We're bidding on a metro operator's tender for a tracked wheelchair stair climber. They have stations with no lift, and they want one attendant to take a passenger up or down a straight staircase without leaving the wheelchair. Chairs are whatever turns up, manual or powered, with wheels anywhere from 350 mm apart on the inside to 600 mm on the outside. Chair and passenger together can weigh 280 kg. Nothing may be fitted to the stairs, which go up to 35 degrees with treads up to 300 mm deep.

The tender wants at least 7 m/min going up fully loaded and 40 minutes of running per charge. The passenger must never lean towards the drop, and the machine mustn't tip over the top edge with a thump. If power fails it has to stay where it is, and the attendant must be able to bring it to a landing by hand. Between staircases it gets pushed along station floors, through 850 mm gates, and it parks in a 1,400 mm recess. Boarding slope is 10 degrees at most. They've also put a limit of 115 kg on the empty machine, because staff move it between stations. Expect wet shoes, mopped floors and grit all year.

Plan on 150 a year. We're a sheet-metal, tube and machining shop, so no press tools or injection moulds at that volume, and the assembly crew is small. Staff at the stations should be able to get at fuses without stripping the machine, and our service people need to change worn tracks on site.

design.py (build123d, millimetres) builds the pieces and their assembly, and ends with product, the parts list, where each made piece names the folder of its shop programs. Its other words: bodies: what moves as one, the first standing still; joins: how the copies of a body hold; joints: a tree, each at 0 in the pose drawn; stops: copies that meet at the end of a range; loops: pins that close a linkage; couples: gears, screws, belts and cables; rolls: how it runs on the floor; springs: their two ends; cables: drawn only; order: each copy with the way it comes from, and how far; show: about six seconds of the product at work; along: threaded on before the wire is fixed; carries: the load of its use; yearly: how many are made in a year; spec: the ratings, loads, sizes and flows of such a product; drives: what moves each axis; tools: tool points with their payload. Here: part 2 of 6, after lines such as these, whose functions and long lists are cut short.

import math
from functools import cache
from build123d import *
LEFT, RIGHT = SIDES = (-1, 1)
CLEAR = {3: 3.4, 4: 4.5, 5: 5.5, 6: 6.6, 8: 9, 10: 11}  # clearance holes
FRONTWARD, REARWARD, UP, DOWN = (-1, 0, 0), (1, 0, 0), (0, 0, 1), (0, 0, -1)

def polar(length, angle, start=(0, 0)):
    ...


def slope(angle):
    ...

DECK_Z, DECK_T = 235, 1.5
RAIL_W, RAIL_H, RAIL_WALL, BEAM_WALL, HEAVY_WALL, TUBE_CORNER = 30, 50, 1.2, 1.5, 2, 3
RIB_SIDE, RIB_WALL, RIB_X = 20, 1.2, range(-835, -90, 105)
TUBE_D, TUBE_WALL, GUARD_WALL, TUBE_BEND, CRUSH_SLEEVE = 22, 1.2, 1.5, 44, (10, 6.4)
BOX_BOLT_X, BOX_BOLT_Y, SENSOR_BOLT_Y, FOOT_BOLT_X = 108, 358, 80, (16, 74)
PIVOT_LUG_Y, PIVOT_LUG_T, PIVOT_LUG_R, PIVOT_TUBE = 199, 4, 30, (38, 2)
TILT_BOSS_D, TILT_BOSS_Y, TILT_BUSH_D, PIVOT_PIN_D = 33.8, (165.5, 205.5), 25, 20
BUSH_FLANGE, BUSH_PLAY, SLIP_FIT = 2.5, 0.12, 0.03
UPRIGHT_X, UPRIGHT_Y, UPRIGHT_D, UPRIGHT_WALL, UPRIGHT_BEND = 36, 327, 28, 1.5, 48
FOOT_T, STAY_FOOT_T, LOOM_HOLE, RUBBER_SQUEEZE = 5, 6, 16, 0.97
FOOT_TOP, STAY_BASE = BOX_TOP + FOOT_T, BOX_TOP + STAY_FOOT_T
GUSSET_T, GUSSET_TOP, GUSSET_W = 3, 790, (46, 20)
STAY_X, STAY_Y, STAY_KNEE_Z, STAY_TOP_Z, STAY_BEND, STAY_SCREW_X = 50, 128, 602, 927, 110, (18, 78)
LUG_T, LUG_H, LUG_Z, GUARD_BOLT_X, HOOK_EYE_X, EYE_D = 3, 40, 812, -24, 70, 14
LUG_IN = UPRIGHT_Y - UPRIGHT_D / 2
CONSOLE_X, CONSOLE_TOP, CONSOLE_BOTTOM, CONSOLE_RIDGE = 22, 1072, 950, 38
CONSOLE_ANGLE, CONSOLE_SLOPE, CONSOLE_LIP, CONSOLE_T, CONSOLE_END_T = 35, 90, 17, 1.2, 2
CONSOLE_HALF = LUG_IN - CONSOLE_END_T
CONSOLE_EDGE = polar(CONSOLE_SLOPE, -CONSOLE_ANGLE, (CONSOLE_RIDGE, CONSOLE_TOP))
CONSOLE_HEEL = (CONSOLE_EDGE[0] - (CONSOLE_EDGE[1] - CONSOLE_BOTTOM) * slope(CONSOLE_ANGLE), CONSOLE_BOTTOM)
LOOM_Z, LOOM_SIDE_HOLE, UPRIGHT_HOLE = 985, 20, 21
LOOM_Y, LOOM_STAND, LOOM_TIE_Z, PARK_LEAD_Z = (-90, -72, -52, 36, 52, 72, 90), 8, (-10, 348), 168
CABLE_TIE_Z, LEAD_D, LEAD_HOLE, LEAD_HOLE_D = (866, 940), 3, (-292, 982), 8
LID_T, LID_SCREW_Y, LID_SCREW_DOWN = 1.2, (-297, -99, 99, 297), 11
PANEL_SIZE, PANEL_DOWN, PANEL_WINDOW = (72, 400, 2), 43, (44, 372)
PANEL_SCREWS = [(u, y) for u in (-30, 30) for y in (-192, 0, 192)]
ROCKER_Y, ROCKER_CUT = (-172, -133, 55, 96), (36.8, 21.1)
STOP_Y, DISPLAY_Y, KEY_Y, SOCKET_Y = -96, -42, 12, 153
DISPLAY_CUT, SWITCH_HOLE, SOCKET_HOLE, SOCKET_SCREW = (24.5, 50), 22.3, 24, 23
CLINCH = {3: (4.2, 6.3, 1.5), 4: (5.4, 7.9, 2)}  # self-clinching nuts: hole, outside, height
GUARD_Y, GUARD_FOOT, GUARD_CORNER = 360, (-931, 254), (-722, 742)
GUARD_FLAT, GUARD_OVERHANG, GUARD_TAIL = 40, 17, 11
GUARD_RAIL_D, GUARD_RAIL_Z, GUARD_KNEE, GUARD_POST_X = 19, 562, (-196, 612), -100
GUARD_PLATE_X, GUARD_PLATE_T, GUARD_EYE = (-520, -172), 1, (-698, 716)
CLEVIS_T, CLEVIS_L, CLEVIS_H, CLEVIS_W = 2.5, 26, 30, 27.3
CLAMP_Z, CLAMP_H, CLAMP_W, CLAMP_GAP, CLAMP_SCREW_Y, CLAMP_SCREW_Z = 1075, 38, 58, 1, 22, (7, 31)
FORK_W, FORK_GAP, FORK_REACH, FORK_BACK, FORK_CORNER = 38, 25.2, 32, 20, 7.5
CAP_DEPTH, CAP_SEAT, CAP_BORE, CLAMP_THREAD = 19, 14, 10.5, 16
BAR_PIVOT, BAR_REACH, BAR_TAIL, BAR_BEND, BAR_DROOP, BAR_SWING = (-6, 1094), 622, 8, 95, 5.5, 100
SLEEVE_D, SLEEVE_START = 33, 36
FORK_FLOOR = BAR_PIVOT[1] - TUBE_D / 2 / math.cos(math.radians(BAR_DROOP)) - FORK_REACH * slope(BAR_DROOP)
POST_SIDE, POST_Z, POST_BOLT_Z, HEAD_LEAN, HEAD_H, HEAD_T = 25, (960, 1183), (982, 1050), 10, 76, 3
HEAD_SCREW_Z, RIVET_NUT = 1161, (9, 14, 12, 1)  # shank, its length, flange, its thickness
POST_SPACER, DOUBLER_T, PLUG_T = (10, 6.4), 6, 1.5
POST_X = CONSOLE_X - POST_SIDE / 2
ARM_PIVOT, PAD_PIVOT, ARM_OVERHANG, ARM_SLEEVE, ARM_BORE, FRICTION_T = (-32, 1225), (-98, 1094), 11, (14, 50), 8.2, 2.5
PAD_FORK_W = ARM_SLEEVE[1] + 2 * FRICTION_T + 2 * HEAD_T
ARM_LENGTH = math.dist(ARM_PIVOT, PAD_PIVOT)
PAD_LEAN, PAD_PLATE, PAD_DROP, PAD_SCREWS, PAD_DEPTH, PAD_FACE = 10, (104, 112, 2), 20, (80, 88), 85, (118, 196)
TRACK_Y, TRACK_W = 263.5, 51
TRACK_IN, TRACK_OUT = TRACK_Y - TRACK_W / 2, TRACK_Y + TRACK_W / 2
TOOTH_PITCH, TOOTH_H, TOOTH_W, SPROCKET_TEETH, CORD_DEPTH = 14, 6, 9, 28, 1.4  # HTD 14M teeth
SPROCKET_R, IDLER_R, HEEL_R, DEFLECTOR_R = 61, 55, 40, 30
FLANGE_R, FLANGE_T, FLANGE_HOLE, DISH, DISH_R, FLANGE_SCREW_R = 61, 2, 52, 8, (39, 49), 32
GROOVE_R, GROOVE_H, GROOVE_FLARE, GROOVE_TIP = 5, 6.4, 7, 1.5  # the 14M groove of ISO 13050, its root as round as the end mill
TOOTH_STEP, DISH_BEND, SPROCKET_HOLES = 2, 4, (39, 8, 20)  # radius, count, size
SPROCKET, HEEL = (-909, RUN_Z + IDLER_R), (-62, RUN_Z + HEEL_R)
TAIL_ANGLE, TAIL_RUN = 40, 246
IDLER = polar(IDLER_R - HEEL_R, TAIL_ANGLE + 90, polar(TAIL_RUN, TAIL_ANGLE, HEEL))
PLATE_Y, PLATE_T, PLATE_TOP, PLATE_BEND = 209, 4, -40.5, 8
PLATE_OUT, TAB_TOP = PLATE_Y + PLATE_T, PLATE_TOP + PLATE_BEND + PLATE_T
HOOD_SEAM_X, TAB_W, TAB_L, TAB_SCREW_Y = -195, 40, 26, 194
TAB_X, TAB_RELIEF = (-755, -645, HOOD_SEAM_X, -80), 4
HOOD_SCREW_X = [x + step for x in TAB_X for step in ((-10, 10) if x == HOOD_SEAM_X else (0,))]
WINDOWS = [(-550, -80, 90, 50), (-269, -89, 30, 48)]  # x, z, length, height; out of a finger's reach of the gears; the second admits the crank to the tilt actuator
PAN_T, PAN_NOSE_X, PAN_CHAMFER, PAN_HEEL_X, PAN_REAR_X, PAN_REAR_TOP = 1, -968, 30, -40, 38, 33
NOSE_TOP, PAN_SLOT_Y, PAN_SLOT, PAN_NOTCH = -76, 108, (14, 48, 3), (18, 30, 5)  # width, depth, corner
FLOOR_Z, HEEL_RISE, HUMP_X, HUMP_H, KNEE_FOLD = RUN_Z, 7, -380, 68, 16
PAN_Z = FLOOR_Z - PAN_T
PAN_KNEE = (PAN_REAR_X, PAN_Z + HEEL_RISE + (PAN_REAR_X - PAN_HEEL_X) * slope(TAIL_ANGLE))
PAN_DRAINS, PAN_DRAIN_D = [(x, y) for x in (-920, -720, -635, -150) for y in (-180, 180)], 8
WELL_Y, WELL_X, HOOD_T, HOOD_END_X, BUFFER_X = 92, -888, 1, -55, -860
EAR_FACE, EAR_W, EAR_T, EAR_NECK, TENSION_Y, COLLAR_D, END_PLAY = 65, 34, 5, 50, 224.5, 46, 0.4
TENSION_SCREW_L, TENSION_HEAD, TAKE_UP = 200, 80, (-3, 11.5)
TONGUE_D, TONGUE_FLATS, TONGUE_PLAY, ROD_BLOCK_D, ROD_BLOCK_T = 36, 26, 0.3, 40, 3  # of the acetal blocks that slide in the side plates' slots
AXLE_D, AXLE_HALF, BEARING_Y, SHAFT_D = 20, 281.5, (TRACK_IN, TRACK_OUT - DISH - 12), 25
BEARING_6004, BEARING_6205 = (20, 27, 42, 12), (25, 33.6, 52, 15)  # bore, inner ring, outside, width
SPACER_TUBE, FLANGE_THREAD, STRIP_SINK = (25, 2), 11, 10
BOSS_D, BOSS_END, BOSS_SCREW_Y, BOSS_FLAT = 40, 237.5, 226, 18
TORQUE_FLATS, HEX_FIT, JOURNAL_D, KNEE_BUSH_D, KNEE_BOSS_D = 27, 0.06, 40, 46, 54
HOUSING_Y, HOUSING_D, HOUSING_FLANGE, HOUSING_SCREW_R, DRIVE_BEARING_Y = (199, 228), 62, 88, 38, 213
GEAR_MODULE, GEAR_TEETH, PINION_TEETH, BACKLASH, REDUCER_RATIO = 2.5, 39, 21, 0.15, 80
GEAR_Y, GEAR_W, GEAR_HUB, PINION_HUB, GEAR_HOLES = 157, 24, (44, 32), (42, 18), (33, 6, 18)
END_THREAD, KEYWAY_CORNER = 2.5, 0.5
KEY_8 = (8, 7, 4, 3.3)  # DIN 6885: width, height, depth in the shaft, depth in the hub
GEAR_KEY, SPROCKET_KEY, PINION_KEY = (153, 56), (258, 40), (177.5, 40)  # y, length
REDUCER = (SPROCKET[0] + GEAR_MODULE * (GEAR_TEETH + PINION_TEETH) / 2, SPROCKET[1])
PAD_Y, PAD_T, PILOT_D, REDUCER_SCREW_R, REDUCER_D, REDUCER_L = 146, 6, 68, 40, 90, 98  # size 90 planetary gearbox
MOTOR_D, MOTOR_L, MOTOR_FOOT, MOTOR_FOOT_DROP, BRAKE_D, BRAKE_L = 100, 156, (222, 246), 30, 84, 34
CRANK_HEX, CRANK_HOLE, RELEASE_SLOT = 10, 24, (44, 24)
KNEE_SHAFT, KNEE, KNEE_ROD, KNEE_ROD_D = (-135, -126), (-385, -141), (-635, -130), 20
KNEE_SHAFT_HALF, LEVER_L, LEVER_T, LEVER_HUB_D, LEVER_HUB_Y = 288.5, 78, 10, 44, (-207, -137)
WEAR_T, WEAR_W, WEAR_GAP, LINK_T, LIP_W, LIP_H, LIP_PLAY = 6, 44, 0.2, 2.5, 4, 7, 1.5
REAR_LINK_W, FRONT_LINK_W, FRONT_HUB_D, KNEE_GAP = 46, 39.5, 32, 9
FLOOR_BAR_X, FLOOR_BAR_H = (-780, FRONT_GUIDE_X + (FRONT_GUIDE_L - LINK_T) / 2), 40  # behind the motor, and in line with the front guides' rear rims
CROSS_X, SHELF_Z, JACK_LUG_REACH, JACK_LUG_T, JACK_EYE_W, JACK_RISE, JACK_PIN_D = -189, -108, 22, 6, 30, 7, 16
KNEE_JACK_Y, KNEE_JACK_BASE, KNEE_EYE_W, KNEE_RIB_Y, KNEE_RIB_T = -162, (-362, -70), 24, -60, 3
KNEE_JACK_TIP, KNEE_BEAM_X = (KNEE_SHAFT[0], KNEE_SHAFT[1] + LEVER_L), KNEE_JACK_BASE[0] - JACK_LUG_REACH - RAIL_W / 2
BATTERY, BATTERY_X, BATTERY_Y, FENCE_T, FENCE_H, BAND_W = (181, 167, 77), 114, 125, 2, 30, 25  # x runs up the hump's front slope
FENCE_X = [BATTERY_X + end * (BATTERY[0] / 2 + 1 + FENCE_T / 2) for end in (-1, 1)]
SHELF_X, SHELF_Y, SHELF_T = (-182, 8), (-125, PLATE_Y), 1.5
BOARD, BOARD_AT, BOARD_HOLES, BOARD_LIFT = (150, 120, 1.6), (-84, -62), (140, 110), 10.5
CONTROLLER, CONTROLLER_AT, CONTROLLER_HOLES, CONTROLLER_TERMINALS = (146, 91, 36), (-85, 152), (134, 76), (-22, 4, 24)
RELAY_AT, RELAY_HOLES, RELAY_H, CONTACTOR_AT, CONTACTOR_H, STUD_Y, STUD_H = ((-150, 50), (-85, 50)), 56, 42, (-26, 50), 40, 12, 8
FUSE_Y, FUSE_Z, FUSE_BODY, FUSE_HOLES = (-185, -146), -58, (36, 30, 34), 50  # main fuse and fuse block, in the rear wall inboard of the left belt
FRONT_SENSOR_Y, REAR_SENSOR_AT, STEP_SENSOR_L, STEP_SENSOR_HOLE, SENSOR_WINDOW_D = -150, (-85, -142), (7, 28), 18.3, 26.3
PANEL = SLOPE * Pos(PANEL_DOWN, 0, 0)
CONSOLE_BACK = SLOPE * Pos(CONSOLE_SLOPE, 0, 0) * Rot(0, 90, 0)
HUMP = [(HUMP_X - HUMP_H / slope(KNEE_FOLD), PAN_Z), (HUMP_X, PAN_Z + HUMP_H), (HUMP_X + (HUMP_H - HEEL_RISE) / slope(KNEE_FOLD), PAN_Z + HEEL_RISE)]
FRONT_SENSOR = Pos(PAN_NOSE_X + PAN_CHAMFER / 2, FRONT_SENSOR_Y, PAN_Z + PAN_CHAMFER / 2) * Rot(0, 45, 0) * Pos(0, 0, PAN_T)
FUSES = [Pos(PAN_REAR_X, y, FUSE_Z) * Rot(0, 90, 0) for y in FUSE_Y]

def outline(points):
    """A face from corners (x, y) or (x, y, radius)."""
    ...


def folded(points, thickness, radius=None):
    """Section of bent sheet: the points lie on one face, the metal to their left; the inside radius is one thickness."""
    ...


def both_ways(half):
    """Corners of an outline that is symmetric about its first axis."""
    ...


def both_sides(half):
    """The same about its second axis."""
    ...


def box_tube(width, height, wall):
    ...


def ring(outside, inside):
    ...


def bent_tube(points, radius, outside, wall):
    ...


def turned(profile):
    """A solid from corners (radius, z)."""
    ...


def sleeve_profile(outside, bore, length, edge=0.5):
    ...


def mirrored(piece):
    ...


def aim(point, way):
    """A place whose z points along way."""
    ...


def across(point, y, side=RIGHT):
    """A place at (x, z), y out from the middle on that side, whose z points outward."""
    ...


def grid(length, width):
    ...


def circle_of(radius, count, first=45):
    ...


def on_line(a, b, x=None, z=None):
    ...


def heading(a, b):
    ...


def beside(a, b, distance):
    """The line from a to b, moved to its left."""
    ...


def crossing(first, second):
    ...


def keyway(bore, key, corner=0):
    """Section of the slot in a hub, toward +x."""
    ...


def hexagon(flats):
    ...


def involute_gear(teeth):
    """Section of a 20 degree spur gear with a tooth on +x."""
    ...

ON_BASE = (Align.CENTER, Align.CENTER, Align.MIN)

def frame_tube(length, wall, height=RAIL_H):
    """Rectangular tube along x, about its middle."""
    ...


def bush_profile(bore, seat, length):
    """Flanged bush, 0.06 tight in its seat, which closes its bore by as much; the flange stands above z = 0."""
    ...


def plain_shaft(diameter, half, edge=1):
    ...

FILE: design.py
def make_upright_foot():
    bolt_y = BOX_BOLT_Y - UPRIGHT_Y
    with BuildPart() as foot:
        with BuildSketch():
            add(outline([(-32, -22, 6), (52, -22, 6), (52, bolt_y + 14, 6), (-32, bolt_y + 14, 6)]))
            Circle(LOOM_HOLE / 2, mode=Mode.SUBTRACT)
            with Locations([(x - UPRIGHT_X, bolt_y) for x in FOOT_BOLT_X]):
                Circle(CLEAR[8] / 2, mode=Mode.SUBTRACT)
        extrude(amount=FOOT_T / 2, both=True)
    return foot.part


def make_upright_gusset():
    height = GUSSET_TOP - FOOT_TOP
    with BuildPart() as gusset:
        extrude(Plane.XZ * outline([(-14, 0), (GUSSET_W[0] - 14, 0), (GUSSET_W[1] / 2, height, 3), (-GUSSET_W[1] / 2, height, 3)]), GUSSET_T / 2, both=True)
    return gusset.part


STAY_HEAD = (UPRIGHT_X - STAY_X, UPRIGHT_Y - STAY_Y)
STAY_SPAN, STAY_TURN = math.hypot(*STAY_HEAD), heading((0, 0), STAY_HEAD)
STAY_PATH = [(0, 0, 0), (0, 0, STAY_KNEE_Z - STAY_BASE), (STAY_SPAN, 0, STAY_TOP_Z - STAY_BASE)]


def make_stay():
    """Bent in the xz plane, and coped to the upright."""
    with BuildPart() as stay:
        add(bent_tube(STAY_PATH, STAY_BEND, TUBE_D, TUBE_WALL))
        with Locations(STAY_PATH[-1]):
            Cylinder(UPRIGHT_D / 2, 160, mode=Mode.SUBTRACT)
    return stay.part


def make_stay_foot():
    with BuildPart() as foot:
        with BuildSketch(), Locations((sum(STAY_SCREW_X) / 2 - STAY_X, 0)):
            RectangleRounded(STAY_SCREW_X[1] - STAY_SCREW_X[0] + 20, 28, 5)
        extrude(amount=STAY_FOOT_T)
        with Locations([(x - STAY_X, 0) for x in STAY_SCREW_X]):
            Hole(6 / 2)
        Hole(8 / 2)  # vents the stay while it is welded
    return foot.part


def make_guard_lug():
    """Welded inside the right upright: the guard bolts to its front, a tie-down hooks into its rear. The left one is turned over."""
    out, front, rear = GUARD_Y - GUARD_WALL - UPRIGHT_Y, GUARD_BOLT_X - UPRIGHT_X, HOOK_EYE_X - UPRIGHT_X
    with BuildPart() as lug:
        extrude(folded([(rear + 17, -UPRIGHT_D / 2), (-19, -UPRIGHT_D / 2), (-34, out), (front - 15, out)], LUG_T, 2 * LUG_T), LUG_H / 2, both=True)
        with BuildSketch(Plane.XZ):
            add(outline(both_ways([(front - 15, LUG_H / 2, 10), (rear + 17, LUG_H / 2, 16)])))
            with Locations((front, 0)):
                Circle(CLEAR[8] / 2, mode=Mode.SUBTRACT)
            with Locations((rear, 0)):
                Circle(EYE_D / 2, mode=Mode.SUBTRACT)
        extrude(amount=50, both=True, mode=Mode.INTERSECT)
    return lug.part


def make_console():
    lip_end = polar(CONSOLE_LIP, -90 - CONSOLE_ANGLE, CONSOLE_EDGE)
    with BuildPart() as console:
        extrude(Plane.XZ * folded([lip_end, CONSOLE_EDGE, (CONSOLE_RIDGE, CONSOLE_TOP), (CONSOLE_X, CONSOLE_TOP), (CONSOLE_X, CONSOLE_BOTTOM)], CONSOLE_T), CONSOLE_HALF, both=True)
        with BuildSketch(PANEL):
            RectangleRounded(*PANEL_WINDOW, 3)
            with Locations(PANEL_SCREWS):
                Circle(CLINCH[4][0] / 2)
        extrude(amount=-CONSOLE_T, mode=Mode.SUBTRACT)
        with Locations([CONSOLE_BACK * Pos(LID_SCREW_DOWN, y) for y in LID_SCREW_Y]):
            Hole(CLINCH[4][0] / 2, CONSOLE_T)
        with Locations([aim((CONSOLE_X, 0, z), FRONTWARD) for z in POST_BOLT_Z]):
            Hole(CLEAR[6] / 2, CONSOLE_T)
        with Locations(aim((CONSOLE_X, *LEAD_HOLE), FRONTWARD)):
            Hole(LEAD_HOLE_D / 2, CONSOLE_T)
    return console.part


def make_console_end():
    with BuildPart() as end:
        with BuildSketch(Plane.XZ):
            add(outline([(CONSOLE_X, CONSOLE_BOTTOM, 3), (*CONSOLE_HEEL, 3), (*CONSOLE_EDGE, 3), (CONSOLE_RIDGE, CONSOLE_TOP, 3), (CONSOLE_X, CONSOLE_TOP, 3)]))
            with Locations((UPRIGHT_X, LOOM_Z)):
                Circle(LOOM_SIDE_HOLE / 2, mode=Mode.SUBTRACT)
        extrude(amount=CONSOLE_END_T / 2, both=True)
    return end.part


def make_console_beam():
    """Takes the headrest post's push across to the uprights."""
    with BuildPart() as beam:
        extrude(Plane.YZ * box_tube(RIB_SIDE, RIB_SIDE, RIB_WALL), CONSOLE_HALF, both=True)
    return beam.part


def make_console_lid():
    top = polar(3, -90 - CONSOLE_ANGLE, CONSOLE_EDGE)
    with BuildPart() as lid:
        extrude(Plane.XZ * folded([top, CONSOLE_HEEL, (CONSOLE_X, CONSOLE_BOTTOM)], LID_T, 3), LUG_IN - 1, both=True)
        with Locations([CONSOLE_BACK * Pos(LID_SCREW_DOWN, y, 2) for y in LID_SCREW_Y]):
            Hole(CLEAR[4] / 2, 4)
    return lid.part


def make_post_doubler():
    with BuildPart() as doubler:
        with BuildSketch():
            RectangleRounded(60, POST_BOLT_Z[1] - POST_BOLT_Z[0] + 24, 6)
        extrude(amount=DOUBLER_T)
        with GridLocations(0, POST_BOLT_Z[1] - POST_BOLT_Z[0], 1, 2):
            Hole(6 / 2)
    return doubler.part


SOCKET_SCREWS = [polar(SOCKET_SCREW, angle, (0, SOCKET_Y)) for angle in (-45, 135)]


def make_switch_panel():
    with BuildPart() as panel:
        with BuildSketch():
            RectangleRounded(*PANEL_SIZE[:2], 3)
            with Locations([(0, y) for y in ROCKER_Y]):
                Rectangle(*ROCKER_CUT, mode=Mode.SUBTRACT)
            with Locations((0, DISPLAY_Y)):
                Rectangle(*DISPLAY_CUT, mode=Mode.SUBTRACT)
            for places, size in (([(0, STOP_Y), (0, KEY_Y)], SWITCH_HOLE), ([(0, SOCKET_Y)], SOCKET_HOLE), (PANEL_SCREWS, CLEAR[4]), (SOCKET_SCREWS, CLINCH[3][0])):
                with Locations(places):
                    Circle(size / 2, mode=Mode.SUBTRACT)
        extrude(amount=PANEL_SIZE[2])
    return panel.part


# ---------------------------------------------------------------- guards

GUARD_BOLT = (GUARD_BOLT_X, LUG_Z)
GUARD_LEG, GUARD_TOP = (GUARD_FOOT, GUARD_CORNER), (GUARD_CORNER, GUARD_BOLT)
GUARD_END = polar(GUARD_OVERHANG, heading(*GUARD_TOP), GUARD_BOLT)
GUARD_PATH = [(x, 0, z) for x, z in (polar(-GUARD_TAIL, heading(*GUARD_LEG), GUARD_FOOT), GUARD_CORNER, GUARD_END)]
GUARD_LOW = (on_line(*GUARD_LEG, z=GUARD_RAIL_Z), GUARD_KNEE)
GUARD_RAIL_PATH = [(x, 0, z) for x, z in (*GUARD_LOW, on_line(*GUARD_TOP, x=GUARD_POST_X))]
FLAT_W, FLAT_TAPER = math.pi * (TUBE_D - GUARD_WALL) / 2 + GUARD_WALL, 1.2 * TUBE_D


def make_guard_tube():
    """Its rear end is pressed flat for the bolt."""
    along = Vector(GUARD_PATH[2]) - Vector(GUARD_PATH[1])
    station = lambda back: Plane(Vector(GUARD_PATH[2]) - along.normalized() * back, x_dir=(0, 1, 0), z_dir=along)
    with BuildPart() as guard:
        add(bent_tube([*GUARD_PATH[:2], station(GUARD_FLAT + FLAT_TAPER).origin], TUBE_BEND, TUBE_D, GUARD_WALL))
        for wall, mode in ((0, Mode.ADD), (GUARD_WALL, Mode.SUBTRACT)):
            for share in (0, 0.95 if wall else 1):
                thick = TUBE_D + share * (2 * GUARD_WALL - TUBE_D)
                with BuildSketch(station(GUARD_FLAT + (1 - share) * FLAT_TAPER)):
                    SlotOverall(TUBE_D + share * (FLAT_W - TUBE_D) - 2 * wall + 0.02 * (not share), thick - 2 * wall, rotation=90)
            loft(ruled=True, mode=mode)
        with BuildSketch(station(GUARD_FLAT)):
            SlotOverall(FLAT_W, 2 * GUARD_WALL, rotation=90)
        extrude(amount=GUARD_FLAT)
        with Locations(across(GUARD_BOLT, 0)):
            Hole(CLEAR[8] / 2)
        with Locations(across(GUARD_FOOT, 0)):
            Hole(CRUSH_SLEEVE[0] / 2)
    return guard.part


CRUSH_SLEEVE_PROFILE = sleeve_profile(CRUSH_SLEEVE[0] - 0.1, CRUSH_SLEEVE[1], TUBE_D, 0.3)


def make_tube_sleeve():
    """Welded through a tube, so that its bolt clamps solid steel."""
    return turned(CRUSH_SLEEVE_PROFILE)


def make_guard_rail():
    """Coped to the guard tube at both ends."""
    with BuildPart() as rail:
        add(bent_tube(GUARD_RAIL_PATH, TUBE_BEND, GUARD_RAIL_D, TUBE_WALL))
        for end, (a, b) in ((GUARD_RAIL_PATH[0], GUARD_LEG), (GUARD_RAIL_PATH[2], GUARD_TOP)):
            with Locations(aim(end, (b[0] - a[0], 0, b[1] - a[1]))):
                Cylinder(TUBE_D / 2, 80, mode=Mode.SUBTRACT)
    return rail.part


def make_guard_plate():
    top, low = beside(*GUARD_TOP, -TUBE_D / 2), beside(*GUARD_LOW, GUARD_RAIL_D / 2)
    uppers = [on_line(*top, x=x) for x in GUARD_PLATE_X]
    lowers = [crossing((p, polar(1, heading(*GUARD_LEG), p)), low) for p in uppers]
    with BuildPart() as plate:
        extrude(Plane.XZ * outline(uppers + lowers[::-1]), GUARD_PLATE_T / 2, both=True)
    return plate.part


def make_guard_eye():
    top = beside(*GUARD_TOP, -TUBE_D / 2)
    x, z = GUARD_EYE
    with BuildPart() as eye:
        with BuildSketch(Plane.XZ):
            add(outline([on_line(*top, x=x + 4), (x - 15, z + 6, 8), (x - 15, z - 15, 14), (x + 15, z - 15, 14), on_line(*top, x=x + 30)]))
            with Locations(GUARD_EYE):
                Circle(EYE_D / 2, mode=Mode.SUBTRACT)
        extrude(amount=LUG_T / 2, both=True)
    return eye.part


def make_guard_clevis():
    half, hole = CLEVIS_W / 2, GUARD_FOOT[1] - DECK_Z
    with BuildPart() as clevis:
        extrude(Plane.YZ * folded([(-half, CLEVIS_H), (-half, 0), (half, 0), (half, CLEVIS_H)], CLEVIS_T), CLEVIS_L / 2, both=True)
        extrude(Plane.XZ * outline(both_sides([(CLEVIS_L / 2, -1), (CLEVIS_L / 2, CLEVIS_H, 10)])), half, both=True, mode=Mode.INTERSECT)
        with Locations(across((0, hole), 0)):
            Hole(CLEAR[6] / 2)
    return clevis.part


# ---------------------------------------------------------------- safety bar and headrest

BAR_PATH = [(BAR_TAIL, -UPRIGHT_Y, 0), (-BAR_REACH, -UPRIGHT_Y, 0), (-BAR_REACH, UPRIGHT_Y, 0), (BAR_TAIL, UPRIGHT_Y, 0)]
CLAMP_SCREWS = [(y * CLAMP_SCREW_Y, z) for y in (-1, 1) for z in CLAMP_SCREW_Z]


def make_safety_bar():
    with BuildPart() as bar:
        add(bent_tube(BAR_PATH, BAR_BEND, TUBE_D, GUARD_WALL))
        with Locations([across((0, 0), UPRIGHT_Y + TUBE_D / 2, side) for side in SIDES]):
            Hole(CRUSH_SLEEVE[0] / 2, TUBE_D)
    return bar.part


def make_bar_sleeve():
    return bent_tube([(min(x, -SLEEVE_START), y, z) for x, y, z in BAR_PATH], BAR_BEND, SLEEVE_D, (SLEEVE_D - TUBE_D) / 2)


def make_bar_clamp():
    """Front half of the clamp, about the upright's axis; the bar rests on the floor of its fork."""
    pivot = (BAR_PIVOT[0] - UPRIGHT_X, BAR_PIVOT[1] - CLAMP_Z)
    nose = pivot[0] - FORK_REACH
    with BuildPart() as clamp:
        with BuildSketch():
            add(outline(both_ways([(-CLAMP_GAP, CLAMP_W / 2), (-26, CLAMP_W / 2, 2), (-26, FORK_W / 2, FORK_CORNER), (nose, FORK_W / 2, 2)])))
            Circle(UPRIGHT_D / 2, mode=Mode.SUBTRACT)
        extrude(amount=CLAMP_H)
        extrude(Plane.XY.offset(FORK_FLOOR - CLAMP_Z) * outline(both_ways([(nose - 1, FORK_GAP / 2), (pivot[0] + FORK_BACK, FORK_GAP / 2, FORK_CORNER)])), CLAMP_H,
                mode=Mode.SUBTRACT)
        with Locations(across(pivot, 0)):
            Hole(CLEAR[6] / 2)
        with Locations([aim((-CLAMP_GAP, y, z), REARWARD) for y, z in CLAMP_SCREWS]):
            Hole(6 / 2, CLAMP_THREAD)
    return clamp.part


def make_clamp_cap():
    with BuildPart() as cap:
        with BuildSketch():
            add(outline(both_ways([(CLAMP_GAP, CLAMP_W / 2), (CAP_DEPTH, CLAMP_W / 2, 3)])))
            Circle(UPRIGHT_D / 2, mode=Mode.SUBTRACT)
        extrude(amount=CLAMP_H)
        with Locations([aim((CAP_DEPTH, y, z), REARWARD) for y, z in CLAMP_SCREWS]):
            CounterBoreHole(CLEAR[6] / 2, CAP_BORE / 2, CAP_DEPTH - CAP_SEAT, CAP_DEPTH)
    return cap.part


def make_headrest_post():
    with BuildPart() as post:
        extrude(box_tube(POST_SIDE, POST_SIDE, BEAM_WALL), POST_Z[1] - POST_Z[0])
        with Locations([aim((0, 0, z - POST_Z[0]), FRONTWARD) for z in POST_BOLT_Z]):
            Hole(CLEAR[6] / 2)
        with Locations([aim((-POST_SIDE / 2, 0, z - POST_Z[0]), FRONTWARD) for z in POST_BOLT_Z]):
            Hole((POST_SPACER[0] + 0.2) / 2, POST_SIDE / 2)
        with Locations(aim((POST_SIDE / 2, 0, HEAD_SCREW_Z - POST_Z[0]), REARWARD)):
            Hole(RIVET_NUT[0] / 2, POST_SIDE / 2)
    return post.part


def make_headrest_neck():
    """Leans forward from the top of the post, where it is mitred."""
    with BuildPart() as neck:
        extrude(Plane.XY.offset(-POST_SIDE) * box_tube(POST_SIDE, POST_SIDE, BEAM_WALL), HEAD_H + POST_SIDE)
        split(bisect_by=Plane((0, 0, 0), z_dir=(slope(HEAD_LEAN), 0, 1)))
    return neck.part


def make_headrest_cheek():
    """About the arm's pivot."""
    back, foot = POST_X - ARM_PIVOT[0] + 7, POST_Z[1] - ARM_PIVOT[1] - 10
    top = foot + 10 + HEAD_H - 4
    with BuildPart() as cheek:
        with BuildSketch(Plane.XZ):
            add(outline([(back, foot, 3), (back - HEAD_H * slope(HEAD_LEAN), top, 3), (-9, top - 7, 5), (-13, -12, 12), (back - 26, foot, 5)]))
            Circle(CLEAR[8] / 2, mode=Mode.SUBTRACT)
        extrude(amount=HEAD_T / 2, both=True)
    return cheek.part


def make_headrest_arm():
    with BuildPart() as arm:
        extrude(Plane.YZ.offset(-ARM_OVERHANG) * box_tube(RIB_SIDE, RIB_SIDE, RIB_WALL), ARM_LENGTH + 2 * ARM_OVERHANG)
        with Locations([across((x, 0), 0) for x in (0, ARM_LENGTH)]):
            Hole(ARM_SLEEVE[0] / 2)
    return arm.part


ARM_SLEEVE_PROFILE, ARM_SPACER_PROFILE = [sleeve_profile(ARM_SLEEVE[0] - 0.1, ARM_BORE, length, 0.3) for length in (ARM_SLEEVE[1], RIB_SIDE)]


def make_arm_sleeve():
    return turned(ARM_SLEEVE_PROFILE)


def make_arm_spacer():
    return turned(ARM_SPACER_PROFILE)


def make_pad_fork():
    """About the pad's pivot."""
    half = PAD_FORK_W / 2
    with BuildPart() as fork:
        extrude(Plane.YZ * folded([(-half, 12), (-half, -PAD_DROP), (half, -PAD_DROP), (half, 12)], HEAD_T), 13, both=True)
        with BuildSketch(Plane.XZ):
            add(outline(both_sides([(13, -PAD_DROP - 1), (13, 12, 12)])))
            Circle(CLEAR[8] / 2, mode=Mode.SUBTRACT)
        extrude(amount=half, both=True, mode=Mode.INTERSECT)
    return fork.part


def make_pad_plate():
    with BuildPart() as plate:
        with BuildSketch():
            RectangleRounded(*PAD_PLATE[:2], 3)
            with Locations(grid(*PAD_SCREWS)):
                Circle(CLEAR[5] / 2, mode=Mode.SUBTRACT)
        extrude(amount=-PAD_PLATE[2])
    return plate.part


# ---------------------------------------------------------------- track chassis

def on_tail(along, up):
    """(x, z) of a point measured from the idlers' axle, along the tail and square to it."""
    return polar(up, TAIL_ANGLE + 90, polar(along, TAIL_ANGLE, IDLER))


PAN_BOTTOM = [(PAN_NOSE_X, PAN_Z + PAN_CHAMFER), (PAN_NOSE_X + PAN_CHAMFER, PAN_Z), *HUMP, (PAN_HEEL_X, PAN_Z + HEEL_RISE)]
PAN_LINE = [(PAN_NOSE_X, NOSE_TOP), *PAN_BOTTOM, PAN_KNEE, (PAN_REAR_X, PAN_REAR_TOP)]
HOOD_KNEE_X = PAN_NOSE_X + TAB_TOP - NOSE_TOP - 2
FOLDED_KNEE = polar(math.dist(KNEE, KNEE_SHAFT), heading(KNEE_SHAFT, KNEE) - KNEE_FOLD, KNEE_SHAFT)
ROD_TRAVEL = FOLDED_KNEE[0] - math.sqrt(math.dist(KNEE, KNEE_ROD) ** 2 - (FOLDED_KNEE[1] - KNEE_ROD[1]) ** 2) - KNEE_ROD[0]
ROD_SLIDE = (-2, round(ROD_TRAVEL + 0.05, 1))


def tongue_slot(travel):
    """For a block that slides from travel[0] to travel[1] along x, where it stops."""
    with BuildSketch() as slot, Locations((sum(travel) / 2, 0)):
        RectangleRounded(travel[1] - travel[0] + TONGUE_D, TONGUE_FLATS + TONGUE_PLAY, 4)
    return slot.sketch


def make_right_side_plate():
    """Its inner face lies on y = 0, and the tabs for the hoods turn in. The end of the rod block's slot stops the folded knee."""
    neck, root = EAR_FACE + 4, PLATE_TOP - 2
    corners = [(PAN_NOSE_X, NOSE_TOP - 2, 8), *[(*corner, 2) for corner in PAN_BOTTOM[:-1]], (*PAN_BOTTOM[-1], 20), (*on_tail(-60, -IDLER_R), 20),
               (*on_tail(EAR_NECK, -EAR_W / 2), 20), (*on_tail(neck, -EAR_W / 2), 3), (*on_tail(neck, EAR_W / 2), 3), (*on_tail(EAR_NECK, EAR_W / 2), 20),
               (36, 34, 20), (-32, 34, 30), (-39, TAB_TOP, 8), (HOOD_KNEE_X + 2, TAB_TOP, 8)]
    with BuildPart() as plate:
        with BuildSketch(Plane.XZ):
            add(outline(corners))
            for place, size in ((SPROCKET, HOUSING_D + 0.2), (HEEL, AXLE_D + 0.3), (KNEE_SHAFT, KNEE_BOSS_D + 0.2), ((0, 0), BOSS_D + 0.2)):
                with Locations(place):
                    Circle(size / 2, mode=Mode.SUBTRACT)
            with Locations(SPROCKET), Locations(circle_of(HOUSING_SCREW_R, 4)):
                Circle(CLEAR[6] / 2, mode=Mode.SUBTRACT)
            add(Pos(IDLER) * Rot(0, 0, TAIL_ANGLE + 180) * tongue_slot(TAKE_UP), mode=Mode.SUBTRACT)
            add(Pos(KNEE_ROD) * tongue_slot(ROD_SLIDE), mode=Mode.SUBTRACT)
            for x, z, length, height in WINDOWS:
                with Locations((x, z)):
                    RectangleRounded(length, height, 12, mode=Mode.SUBTRACT)
            with Locations([(x, root + 10) for x in TAB_X]):
                RectangleRounded(TAB_W + 2 * TAB_RELIEF, 20, 2, mode=Mode.SUBTRACT)
        extrude(amount=-PLATE_T)
        tab = folded([(PLATE_T, root - 1), (PLATE_T, TAB_TOP), (PLATE_T - TAB_L, TAB_TOP)], PLATE_T, PLATE_BEND)
        for x in TAB_X:
            extrude(Plane.YZ.offset(x) * tab, TAB_W / 2, both=True)
        with Locations([(x, TAB_SCREW_Y - PLATE_Y, TAB_TOP) for x in HOOD_SCREW_X]):
            Hole(4 / 2, PLATE_T)
    return plate.part


def make_left_side_plate():
    """The rescue crank reaches the motor's shaft through it."""
    with BuildPart() as plate:
        add(mirrored(make_right_side_plate()))
        with Locations(across(REDUCER, 0)):
            Hole(CRANK_HOLE / 2)
    return plate.part


def make_tension_lug():
    """Stands out from the side plate at y = 0 and bears the tension screw's nut."""
    hole = TENSION_Y - PLATE_OUT
    with BuildPart() as lug:
        with BuildSketch():
            add(outline(both_sides([(EAR_W / 2, 0), (EAR_W / 2, hole + 9.5, 5)])))
            with Locations((0, hole)):
                Circle(CLEAR[8] / 2, mode=Mode.SUBTRACT)
        extrude(amount=EAR_T / 2, both=True)
    return lug.part


FUSE_SCREWS = [place * Pos(end * FUSE_HOLES / 2, 0, 0) for place in FUSES for end in (-1, 1)]


def make_pan():
    with BuildPart() as pan:
        extrude(Plane.XZ * folded(PAN_LINE, PAN_T), PLATE_Y, both=True)
        with BuildSketch(Plane.XY.offset(PAN_Z)):
            with Locations((WELL_X - 50, 0)):  # room for the caster
                RectangleRounded(100, 2 * WELL_Y, 3)
        extrude(amount=100, mode=Mode.SUBTRACT)
        with BuildSketch(Plane.YZ.offset(PAN_REAR_X)), Locations((0, PAN_REAR_TOP)):
            with GridLocations(2 * PAN_SLOT_Y, 0, 2, 1):  # vents
                RectangleRounded(PAN_SLOT[0], 2 * PAN_SLOT[1], PAN_SLOT[2])
            with GridLocations(2 * PLATE_Y, 0, 2, 1):  # room for the platform's lugs
                RectangleRounded(2 * PAN_NOTCH[0], 2 * PAN_NOTCH[1], PAN_NOTCH[2])
        extrude(amount=-PAN_T, mode=Mode.SUBTRACT)
        with BuildSketch(*FUSES):
            RectangleRounded(FUSE_BODY[0] + 0.6, FUSE_BODY[1] + 0.6, 3)
        extrude(amount=-PAN_T, mode=Mode.SUBTRACT)
        for places, size in ((FUSE_SCREWS, CLINCH[4][0]), ([FRONT_SENSOR], STEP_SENSOR_HOLE), ([(*REAR_SENSOR_AT, FLOOR_Z + HEEL_RISE)], SENSOR_WINDOW_D)):
            with Locations(places):
                Hole(size / 2, 2 * PAN_T)
        with Locations([(x, y, FLOOR_Z + HEEL_RISE) for x, y in PAN_DRAINS]):
            Hole(PAN_DRAIN_D / 2, HEEL_RISE + PAN_T)
    return pan.part


def make_caster_well():
    nose, out, top = PAN_NOSE_X + PAN_T, WELL_Y + 1 + PAN_T, TAB_TOP - 1
    with BuildPart() as well:
        extrude(Plane.XY.offset(FLOOR_Z) * folded([(nose, -out), (WELL_X + 1 + PAN_T, -out), (WELL_X + 1 + PAN_T, out), (nose, out)], PAN_T), top - FLOOR_Z)
        with BuildSketch(Plane.XZ):
            add(outline([(nose, NOSE_TOP - 2), (nose, FLOOR_Z + PAN_CHAMFER), (nose + PAN_CHAMFER, FLOOR_Z), (0, FLOOR_Z), (0, top), (HOOD_KNEE_X + 4, top)]))
            with Locations(SPROCKET):
                Circle(17, mode=Mode.SUBTRACT)
        extrude(amount=out, both=True, mode=Mode.INTERSECT)
    return well.part


REDUCER_SCREWS = circle_of(REDUCER_SCREW_R, 4)


def make_reducer_pad():
    """A bulkhead from the nose to the floor bar, which passes under the drive gear's hub; a jig sets its pilot hole from the bearings' seats."""
    (x, z), nose, rear, arm = REDUCER, PAN_NOSE_X + PAN_T, FLOOR_BAR_X[0] - LINK_T / 2, SPROCKET[1] - GEAR_HUB[0] / 2 - 2
    chamfer_end = PAN_CHAMFER - PAN_T * slope(22.5) * 2 + 0.3
    corners = [(nose, FLOOR_Z + chamfer_end), (nose + chamfer_end, FLOOR_Z), (rear, FLOOR_Z), (rear, FLOOR_Z + FLOOR_BAR_H), (x + 42, z + 42, 18), (x - 42, z + 42, 18),
               (x - 46, arm, 8), (nose + 26, arm, 8), (nose, arm + 26)]
    with BuildPart() as pad:
        with BuildSketch(Plane.XZ):
            add(outline(corners))
            with Locations(REDUCER):
                Circle(PILOT_D / 2 + 0.1, mode=Mode.SUBTRACT)
                with Locations(REDUCER_SCREWS):
                    Circle(CLEAR[6] / 2, mode=Mode.SUBTRACT)
        extrude(amount=-PAD_T)
    return pad.part

def make_floor_bar():
    """The motor's foot is screwed to the front one."""
    with BuildPart() as bar:
        with BuildSketch(Plane.YZ):
            Rectangle(2 * PLATE_Y, FLOOR_BAR_H, align=(Align.CENTER, Align.MIN))
            with Locations([(PAD_Y - back, REDUCER[1] - MOTOR_FOOT_DROP - FLOOR_Z) for back in MOTOR_FOOT]):
                Circle(CLEAR[6] / 2 + 0.5, mode=Mode.SUBTRACT)
        extrude(amount=LINK_T / 2, both=True)
    return bar.part


def make_cross_tube():
    return frame_tube(2 * PLATE_Y, HEAVY_WALL)


def make_battery_fence():
    with BuildPart() as fence:
        with BuildSketch(Plane.YZ):
            add(outline(both_sides([(PLATE_Y, 0), (PLATE_Y, FENCE_H), (38, FENCE_H, 3), (37, 6, 3)])))
            with Locations([(side * BATTERY_Y, FENCE_H / 2) for side in SIDES]):
                SlotOverall(BAND_W + 6, 4, mode=Mode.SUBTRACT)
        extrude(amount=FENCE_T / 2, both=True)
    return fence.part


def make_battery_stop():
    with BuildPart() as stop:
        Box(FENCE_X[1] - FENCE_X[0] - FENCE_T, FENCE_T, FENCE_H / 3, align=ON_BASE)
    return stop.part


KNEE_BEAM_L = PLATE_Y + KNEE_RIB_Y - KNEE_RIB_T / 2


def make_knee_beam():
    """Takes the knee actuator's pull to the left side plate and the rib."""
    return frame_tube(KNEE_BEAM_L, HEAVY_WALL)


def make_knee_rib():
    """Stands on the hump, and leads the knee beam's load back to the cross tube."""
    front, rear, top = KNEE_BEAM_X - RAIL_W / 2, CROSS_X - RAIL_H / 2, KNEE_JACK_BASE[1] + RAIL_H / 2
    floor = lambda x: (x, PAN_Z + HUMP_H + PAN_T / math.cos(math.radians(KNEE_FOLD)) - abs(x - HUMP_X) * slope(KNEE_FOLD))
    with BuildPart() as rib:
        extrude(Plane.XZ * outline([floor(front), floor(HUMP_X), floor(rear), (rear, SHELF_Z - 2), (front + RAIL_W + 6, top, 8), (front, top)]), KNEE_RIB_T / 2, both=True)
    return rib.part


BOARD_SCREWS = [(BOARD_AT[0] + x, BOARD_AT[1] + y) for x, y in grid(*BOARD_HOLES)]
CONTROLLER_SCREWS = [(CONTROLLER_AT[0] + x, CONTROLLER_AT[1] + y) for x, y in grid(*CONTROLLER_HOLES)]
SHELF_SCREWS = CONTROLLER_SCREWS + [(x, y + end * RELAY_HOLES / 2) for x, y in (*RELAY_AT, CONTACTOR_AT) for end in (-1, 1)]


def make_shelf():
    """Its tongue holds the rear step sensor, high above a hole in the pan."""
    (front, rear), (left, right), (x, y) = SHELF_X, SHELF_Y, REAR_SENSOR_AT
    with BuildPart() as shelf:
        with BuildSketch():
            add(outline([(front, left, 4), (x - 18, left, 4), (x - 18, y - 17, 8), (x + 18, y - 17, 8), (x + 18, left, 4), (rear, left, 4), (rear, right), (front, right)]))
            with Locations(BOARD_AT):
                RectangleRounded(116, 90, 10, mode=Mode.SUBTRACT)
            with Locations(CONTROLLER_AT):
                RectangleRounded(104, 64, 10, mode=Mode.SUBTRACT)
        extrude(amount=SHELF_T)
        for places, size in ((SHELF_SCREWS, CLINCH[4][0]), (BOARD_SCREWS, CLINCH[3][0]), ([REAR_SENSOR_AT], STEP_SENSOR_HOLE)):
            with Locations(places):
                Hole(size / 2)
    return shelf.part


def make_front_hood():
    """Over motor and batteries. The tilt actuator swings through its slot, which is open to the rear, so that it slides off under the raised platform.
    Only that sealed unit and a drained floor lie under the slot. A finger reaches the brake's release lever through the small one."""
    end = HOOD_SEAM_X - 0.5
    with BuildPart() as hood:
        extrude(Plane.XZ * folded([(PAN_NOSE_X, NOSE_TOP + 2), (HOOD_KNEE_X, TAB_TOP), (end, TAB_TOP)], HOOD_T, 1.5), PLATE_OUT, both=True)
        with BuildSketch(Plane.XY.offset(NOSE_TOP)):
            with Locations((WELL_X - 50, 0)):
                RectangleRounded(100, 2 * WELL_Y, 3)
            add(outline([(-660, -36, 8), (end, -36), (end, 112), (-412, 112, 8), (-412, 36, 8), (-660, 36, 8)]))
            with Locations((REDUCER[0], PAD_Y - REDUCER_L - MOTOR_L - BRAKE_L / 2)):
                SlotOverall(*RELEASE_SLOT, rotation=90)
            with Locations([(x, side * TAB_SCREW_Y) for x in HOOD_SCREW_X if x < end for side in SIDES]):
                Circle(CLEAR[4] / 2)
        extrude(amount=60, mode=Mode.SUBTRACT)
    return hood.part


def make_rear_hood():
    """Over the electrics, up to the rear wall; it passes between the platform's lugs, and the looms rise through its notches behind the shelf."""
    start, end, lug, notch = HOOD_SEAM_X + 0.5, PAN_REAR_X - PAN_T - 1, PIVOT_LUG_Y - 3, PAN_REAR_X - 18
    inner, outer = min(map(abs, LOOM_Y)) - 9, max(LOOM_Y) + 9
    with BuildPart() as hood:
        with BuildSketch():
            add(outline(both_ways([(start, PLATE_OUT, 3), (HOOD_END_X, PLATE_OUT, 3), (HOOD_END_X, lug, 3), (end, lug, 3), (end, outer, 3), (notch, outer, 3),
                                   (notch, inner, 3), (end, inner, 3)])))
            with Locations([(x, side * TAB_SCREW_Y) for x in HOOD_SCREW_X if x > start for side in SIDES]):
                Circle(CLEAR[4] / 2, mode=Mode.SUBTRACT)
        extrude(amount=HOOD_T)
    return hood.part


BOSS_L = BOSS_END - PLATE_Y
PIVOT_BOSS = [(PIVOT_PIN_D / 2 + 0.5, 0), (BOSS_D / 2 - 0.5, 0), (BOSS_D / 2, 0.5), (BOSS_D / 2, BOSS_L - 2.5), (BOSS_D / 2 - 0.5, BOSS_L - 2), (13, BOSS_L - 2),
              (13, BOSS_L), (PIVOT_PIN_D / 2 + 0.5, BOSS_L),
              (PIVOT_PIN_D / 2, BOSS_L - 0.5), (PIVOT_PIN_D / 2, 0.5)]
KNEE_BOSS = sleeve_profile(KNEE_BOSS_D, KNEE_BUSH_D, BOSS_L - BUSH_FLANGE)
KNEE_BUSH = bush_profile(JOURNAL_D, KNEE_BUSH_D, 25)


BOSS_FLAT_Z = 8


def make_pivot_boss():
    """A screw passes from its flat right through the pivot pin, into its far wall."""
    with BuildPart() as boss:
        add(turned(PIVOT_BOSS))
        with Locations((BOSS_FLAT, 0, BOSS_FLAT_Z)):
            Box(BOSS_D, BOSS_D, BOSS_L, align=(Align.MIN, Align.CENTER, Align.MIN), mode=Mode.SUBTRACT)
        with Locations(aim((BOSS_FLAT, 0, BOSS_SCREW_Y - PLATE_Y), REARWARD)):
            Hole(CLEAR[6] / 2, BOSS_FLAT)
            Hole(6 / 2)
    return boss.part


def make_knee_boss():
    return turned(KNEE_BOSS)


def make_knee_bush():
    return turned(KNEE_BUSH)


def pin_profile(diameter, grip, groove=None, clip=0):
    """Headed pin, a slip fit, with its head above z = 0; an E-clip's groove lies just past the grip."""
    r, head = (diameter - SLIP_FIT) / 2, diameter / 2 + 3
    end = -grip - (clip + 3.5 if groove else 0)
    cut = [(r, -grip - clip - 0.05), (groove / 2, -grip - clip - 0.05), (groove / 2, -grip), (r, -grip)] if groove else []
    return [(0, end), (r - 0.8, end), (r, end + 1.2), *cut, (r, 0), (head, 0), (head, 3.5), (head - 0.5, 4), (0, 4)]


JACK_GRIP, KNEE_JACK_GRIP, KNEE_GRIP = JACK_EYE_W + 2 * JACK_LUG_T + 1.5, KNEE_EYE_W + 2 * JACK_LUG_T + 1.5, REAR_LINK_W + 0.5
PIVOT_PIN = pin_profile(PIVOT_PIN_D, AXLE_HALF - TILT_BOSS_Y[0] - 6)
JACK_PIN, KNEE_JACK_PIN = [pin_profile(JACK_PIN_D, grip, 12, 1.3) for grip in (JACK_GRIP, KNEE_JACK_GRIP)]
KNEE_PIN = pin_profile(12, KNEE_GRIP, 9, 1.1)


def make_pivot_pin():
    with BuildPart() as pin:
        add(turned(PIVOT_PIN))
        with Locations(aim((0, 0, BOSS_SCREW_Y - AXLE_HALF), REARWARD)):
            Hole(CLEAR[6] / 2)
    return pin.part


def make_tilt_actuator_pin():
    return turned(JACK_PIN)


def make_knee_actuator_pin():
    return turned(KNEE_JACK_PIN)


def make_knee_pin():
    return turned(KNEE_PIN)


# ---------------------------------------------------------------- track drive

def cross_shaft(diameter, half, thread, keys=()):
    """Shaft along z, tapped at both ends, with key seats toward +x."""
    with BuildPart() as shaft:
        add(turned(plain_shaft(diameter, half)))
        if thread:
            with Locations([aim((0, 0, end * half), (0, 0, end)) for end in SIDES]):
                Hole(thread / 2, END_THREAD * thread)
        for middle, length in keys:
            with BuildSketch(Plane.YZ.offset(diameter / 2 - KEY_8[2])), Locations((0, middle)):
                SlotOverall(length, KEY_8[0], rotation=90)
            extrude(amount=KEY_8[1], mode=Mode.SUBTRACT)
    return shaft.part


DRIVE_KEYS = [GEAR_KEY] + [(side * SPROCKET_KEY[0], SPROCKET_KEY[1]) for side in SIDES]


def make_drive_shaft():
    return cross_shaft(SHAFT_D - SLIP_FIT, AXLE_HALF, 10, DRIVE_KEYS)


def make_torque_shaft():
    """Bright hexagon bar; the hubs of the lever and the links slide onto it."""
    with BuildPart() as shaft:
        extrude(hexagon(TORQUE_FLATS), KNEE_SHAFT_HALF, both=True)
        with Locations([aim((0, 0, end * KNEE_SHAFT_HALF), (0, 0, end)) for end in SIDES]):
            Hole(10 / 2, END_THREAD * 10)
    return shaft.part


def make_axle():
    """The tension screws pass through the idlers' axle; at the heel the holes lie level, under the spacers."""
    with BuildPart() as axle:
        add(cross_shaft(AXLE_D, AXLE_HALF, 8))
        with Locations([aim((0, 0, side * TENSION_Y), REARWARD) for side in SIDES]):
            Hole(CLEAR[8] / 2)
    return axle.part


def make_guide_rod():
    return cross_shaft(KNEE_ROD_D, TRACK_Y + FRONT_LINK_W / 2 + 3, 0)


HOUSING_SEAT = BEARING_6205[2] / 2 - 0.01  # a light press, which leaves the bearing its play; shoulder and sprocket hold it endwise
HOUSING = [(r, y - PLATE_Y) for r, y in (
    (22.5, HOUSING_Y[0]), (HOUSING_FLANGE / 2 - 0.5, HOUSING_Y[0]), (HOUSING_FLANGE / 2, HOUSING_Y[0] + 0.5), (HOUSING_FLANGE / 2, PLATE_Y), (HOUSING_D / 2, PLATE_Y),
    (HOUSING_D / 2, HOUSING_Y[1] - 1),
    (HOUSING_D / 2 - 1, HOUSING_Y[1]), (HOUSING_SEAT + 0.6, HOUSING_Y[1]), (HOUSING_SEAT, HOUSING_Y[1] - 0.6), (HOUSING_SEAT, DRIVE_BEARING_Y), (22.5, DRIVE_BEARING_Y))]


def make_bearing_housing():
    with BuildPart() as housing:
        add(turned(HOUSING))
        with Locations(circle_of(HOUSING_SCREW_R, 4)):
            Hole(6 / 2)
    return housing.part


def gear_blank(teeth, hub, bore=SHAFT_D):
    tip, b, end = GEAR_MODULE * (teeth + 2) / 2, bore / 2, GEAR_W + hub[1]
    return [(b + 0.5, 0), (tip, 0), (tip, GEAR_W), (hub[0] / 2 + 0.8, GEAR_W), (hub[0] / 2, GEAR_W + 0.8), (hub[0] / 2, end - 0.5), (hub[0] / 2 - 0.5, end),
            (b + 0.5, end), (b, end - 0.5), (b, 0.5)]


GEAR_SCREW_Z = GEAR_W + 8


def keyed_gear(teeth, hub):
    """A set screw bears on its key."""
    with BuildPart() as gear:
        add(turned(gear_blank(teeth, hub)))
        extrude(involute_gear(teeth), GEAR_W + hub[1], mode=Mode.INTERSECT)
        extrude(keyway(SHAFT_D, KEY_8, KEYWAY_CORNER), GEAR_W + hub[1], mode=Mode.SUBTRACT)
        with Locations(aim((hub[0] / 2, 0, GEAR_SCREW_Z), REARWARD)):
            Hole(6 / 2, hub[0] / 2)
    return gear.part


def make_drive_gear():
    with BuildPart() as gear:
        add(keyed_gear(GEAR_TEETH, GEAR_HUB))
        with Locations(circle_of(*GEAR_HOLES[:2], 30)):
            Hole(GEAR_HOLES[2] / 2)
    return gear.part


def make_pinion():
    return keyed_gear(PINION_TEETH, PINION_HUB)


# The wheels inside the belts have z = 0 in the middle of the belt, and z outward.
FACE = TRACK_W / 2 + 0.5
HUB_FACE = TRACK_W / 2 - DISH
DISH_RECESS = [(DISH_R[1] + 1, FACE), (DISH_R[0] + 1.5, HUB_FACE)]
SPROCKET_HUB = HOUSING_Y[1] + 0.2 - TRACK_Y
SPROCKET_BLANK = [(SHAFT_D / 2 + 0.5, SPROCKET_HUB), (16, SPROCKET_HUB), (16, SPROCKET_HUB + 1), (22, SPROCKET_HUB + 1), (22, -FACE), (53, -FACE),
                  (53, TOOTH_STEP - FACE), (SPROCKET_R, TOOTH_STEP - FACE),
                  (SPROCKET_R, FACE - TOOTH_STEP), (53, FACE - TOOTH_STEP), (53, FACE), *DISH_RECESS, (SHAFT_D / 2 + 0.5, HUB_FACE), (SHAFT_D / 2, HUB_FACE - 0.5),
                  (SHAFT_D / 2, SPROCKET_HUB + 0.5)]
FLANGE_SCREWS = circle_of(FLANGE_SCREW_R, 4)
GROOVE_X = SPROCKET_R - GROOVE_H + GROOVE_R  # the centre of the groove's root


def tooth_tip():
    """Centre of the tip's rounding, between the groove's flank and the sprocket's outside."""
    start, way = Vector(polar(GROOVE_R + GROOVE_TIP, 90 + GROOVE_FLARE, (GROOVE_X, 0))), Vector(polar(1, GROOVE_FLARE))
    tip = start + way * (math.sqrt(start.dot(way) ** 2 - start.dot(start) + (SPROCKET_R - GROOVE_TIP) ** 2) - start.dot(way))
    return tip.X, tip.Y


def sprocket_groove():
    """Section of one groove, on +x: a round root, flared flanks, and the rounded tips of the teeth beside it."""
    tip = tooth_tip()
    outward = heading((0, 0), tip)
    half = [polar(GROOVE_R, 90 + GROOVE_FLARE, (GROOVE_X, 0)), *[polar(GROOVE_TIP, angle, tip) for angle in (GROOVE_FLARE - 90, -40, outward)], polar(SPROCKET_R + 2, outward)]
    other = [(x, -y) for x, y in half]
    with BuildSketch() as groove:
        with BuildLine():
            ThreePointArc(half[0], (GROOVE_X - GROOVE_R, 0), other[0])
            for flank in (half, other):
                Line(*flank[:2])
                ThreePointArc(*flank[1:4])
            Polyline(half[3], half[4], other[4], other[3])
        make_face()
    return groove.sketch


def make_sprocket():
    groove = sprocket_groove()
    with BuildPart() as sprocket:
        add(turned(SPROCKET_BLANK))
        with BuildSketch(), PolarLocations(0, SPROCKET_TEETH):
            add(groove)
        extrude(amount=FACE, both=True, mode=Mode.SUBTRACT)
        extrude(keyway(SHAFT_D, KEY_8), TRACK_W, both=True, mode=Mode.SUBTRACT)
        with Locations([aim((x, y, z), (0, 0, z)) for x, y in FLANGE_SCREWS for z in (HUB_FACE, -FACE)]):
            Hole(4 / 2, FLANGE_THREAD)
        with Locations(circle_of(*SPROCKET_HOLES[:2], 22.5)):
            Hole(SPROCKET_HOLES[2] / 2)
    return sprocket.part


def bearing_seats(inner_face, outer_face):
    """Bore of a roller, from its outer face to its inner one: two seats for 6004 bearings, 0.08 tight, and the shoulders between them."""
    seat, (first, second) = BEARING_6004[2] / 2 - 0.04, [y - TRACK_Y for y in BEARING_Y]
    return [(seat + 0.6, outer_face), (seat, outer_face - 0.6), (seat, second), (18, second), (18, first + BEARING_6004[3]), (seat, first + BEARING_6004[3]),
            (seat, inner_face + 0.6), (seat + 0.6, inner_face)]


RIM = FACE + 2.5
IDLER_PROFILE = [(FLANGE_R, -RIM), (FLANGE_R, -FACE), (IDLER_R - 0.05, -FACE), (IDLER_R - 0.05, FACE), *DISH_RECESS, *bearing_seats(-RIM, HUB_FACE)]
HEEL_PROFILE = [(HEEL_R + 5, -RIM), (HEEL_R + 5, -FACE), (HEEL_R - 0.05, -FACE), (HEEL_R - 0.05, FACE - 2), (HEEL_R - 2, FACE), *bearing_seats(-RIM, FACE)]
DEFLECTOR_PROFILE = [(DEFLECTOR_R - 1, -TRACK_W / 2), (DEFLECTOR_R - 0.05, 1 - TRACK_W / 2), (DEFLECTOR_R - 0.05, TRACK_W / 2 - 1), (DEFLECTOR_R - 1, TRACK_W / 2),
                     *bearing_seats(-TRACK_W / 2, TRACK_W / 2)]


def make_idler():
    with BuildPart() as idler:
        add(turned(IDLER_PROFILE))
        with Locations([(x, y, HUB_FACE) for x, y in FLANGE_SCREWS]):
            Hole(4 / 2, FLANGE_THREAD)
    return idler.part


def make_heel_roller():
    return turned(HEEL_PROFILE)


def make_deflector_roller():
    return turned(DEFLECTOR_PROFILE)


DISH_LINE = [(FLANGE_HOLE / 2, 0), (DISH_R[0] + 1, 0), (DISH_R[1] + 0.5, FACE - HUB_FACE + 0.1), (FLANGE_R, FACE - HUB_FACE + 0.1)]


def make_dished_flange():
    with BuildPart() as flange:
        revolve(Plane.XZ * folded(DISH_LINE, FLANGE_T, DISH_BEND), Axis.Z)
        with Locations(FLANGE_SCREWS):
            Hole(CLEAR[4] / 2)
    return flange.part


def make_inner_flange():
    with BuildPart() as flange:
        extrude(ring(2 * FLANGE_R, FLANGE_HOLE - 7.8), FLANGE_T)
        with Locations(FLANGE_SCREWS):
            Hole(CLEAR[4] / 2)
    return flange.part


COLLAR_L, COLLAR_BORE, TONGUE_L = TRACK_IN - PLATE_OUT - END_PLAY, AXLE_D / 2 + 0.1, PLATE_T + END_PLAY
COLLAR_BODY = COLLAR_L - 4.5
TONGUE = [(COLLAR_BORE, 0.5 - TONGUE_L), (COLLAR_BORE + 0.5, -TONGUE_L), (TONGUE_D / 2 - 0.5, -TONGUE_L), (TONGUE_D / 2, 0.5 - TONGUE_L), (TONGUE_D / 2, 0)]
COLLAR = [*TONGUE, (COLLAR_D / 2, 0), (COLLAR_D / 2, COLLAR_BODY - 0.5), (COLLAR_D / 2 - 0.5, COLLAR_BODY), (13, COLLAR_BODY), (13, COLLAR_L),
          (COLLAR_BORE + 0.5, COLLAR_L), (COLLAR_BORE, COLLAR_L - 0.5)]
ROD_BLOCK = [*TONGUE, (ROD_BLOCK_D / 2, 0), (ROD_BLOCK_D / 2, ROD_BLOCK_T), (COLLAR_BORE, ROD_BLOCK_T)]
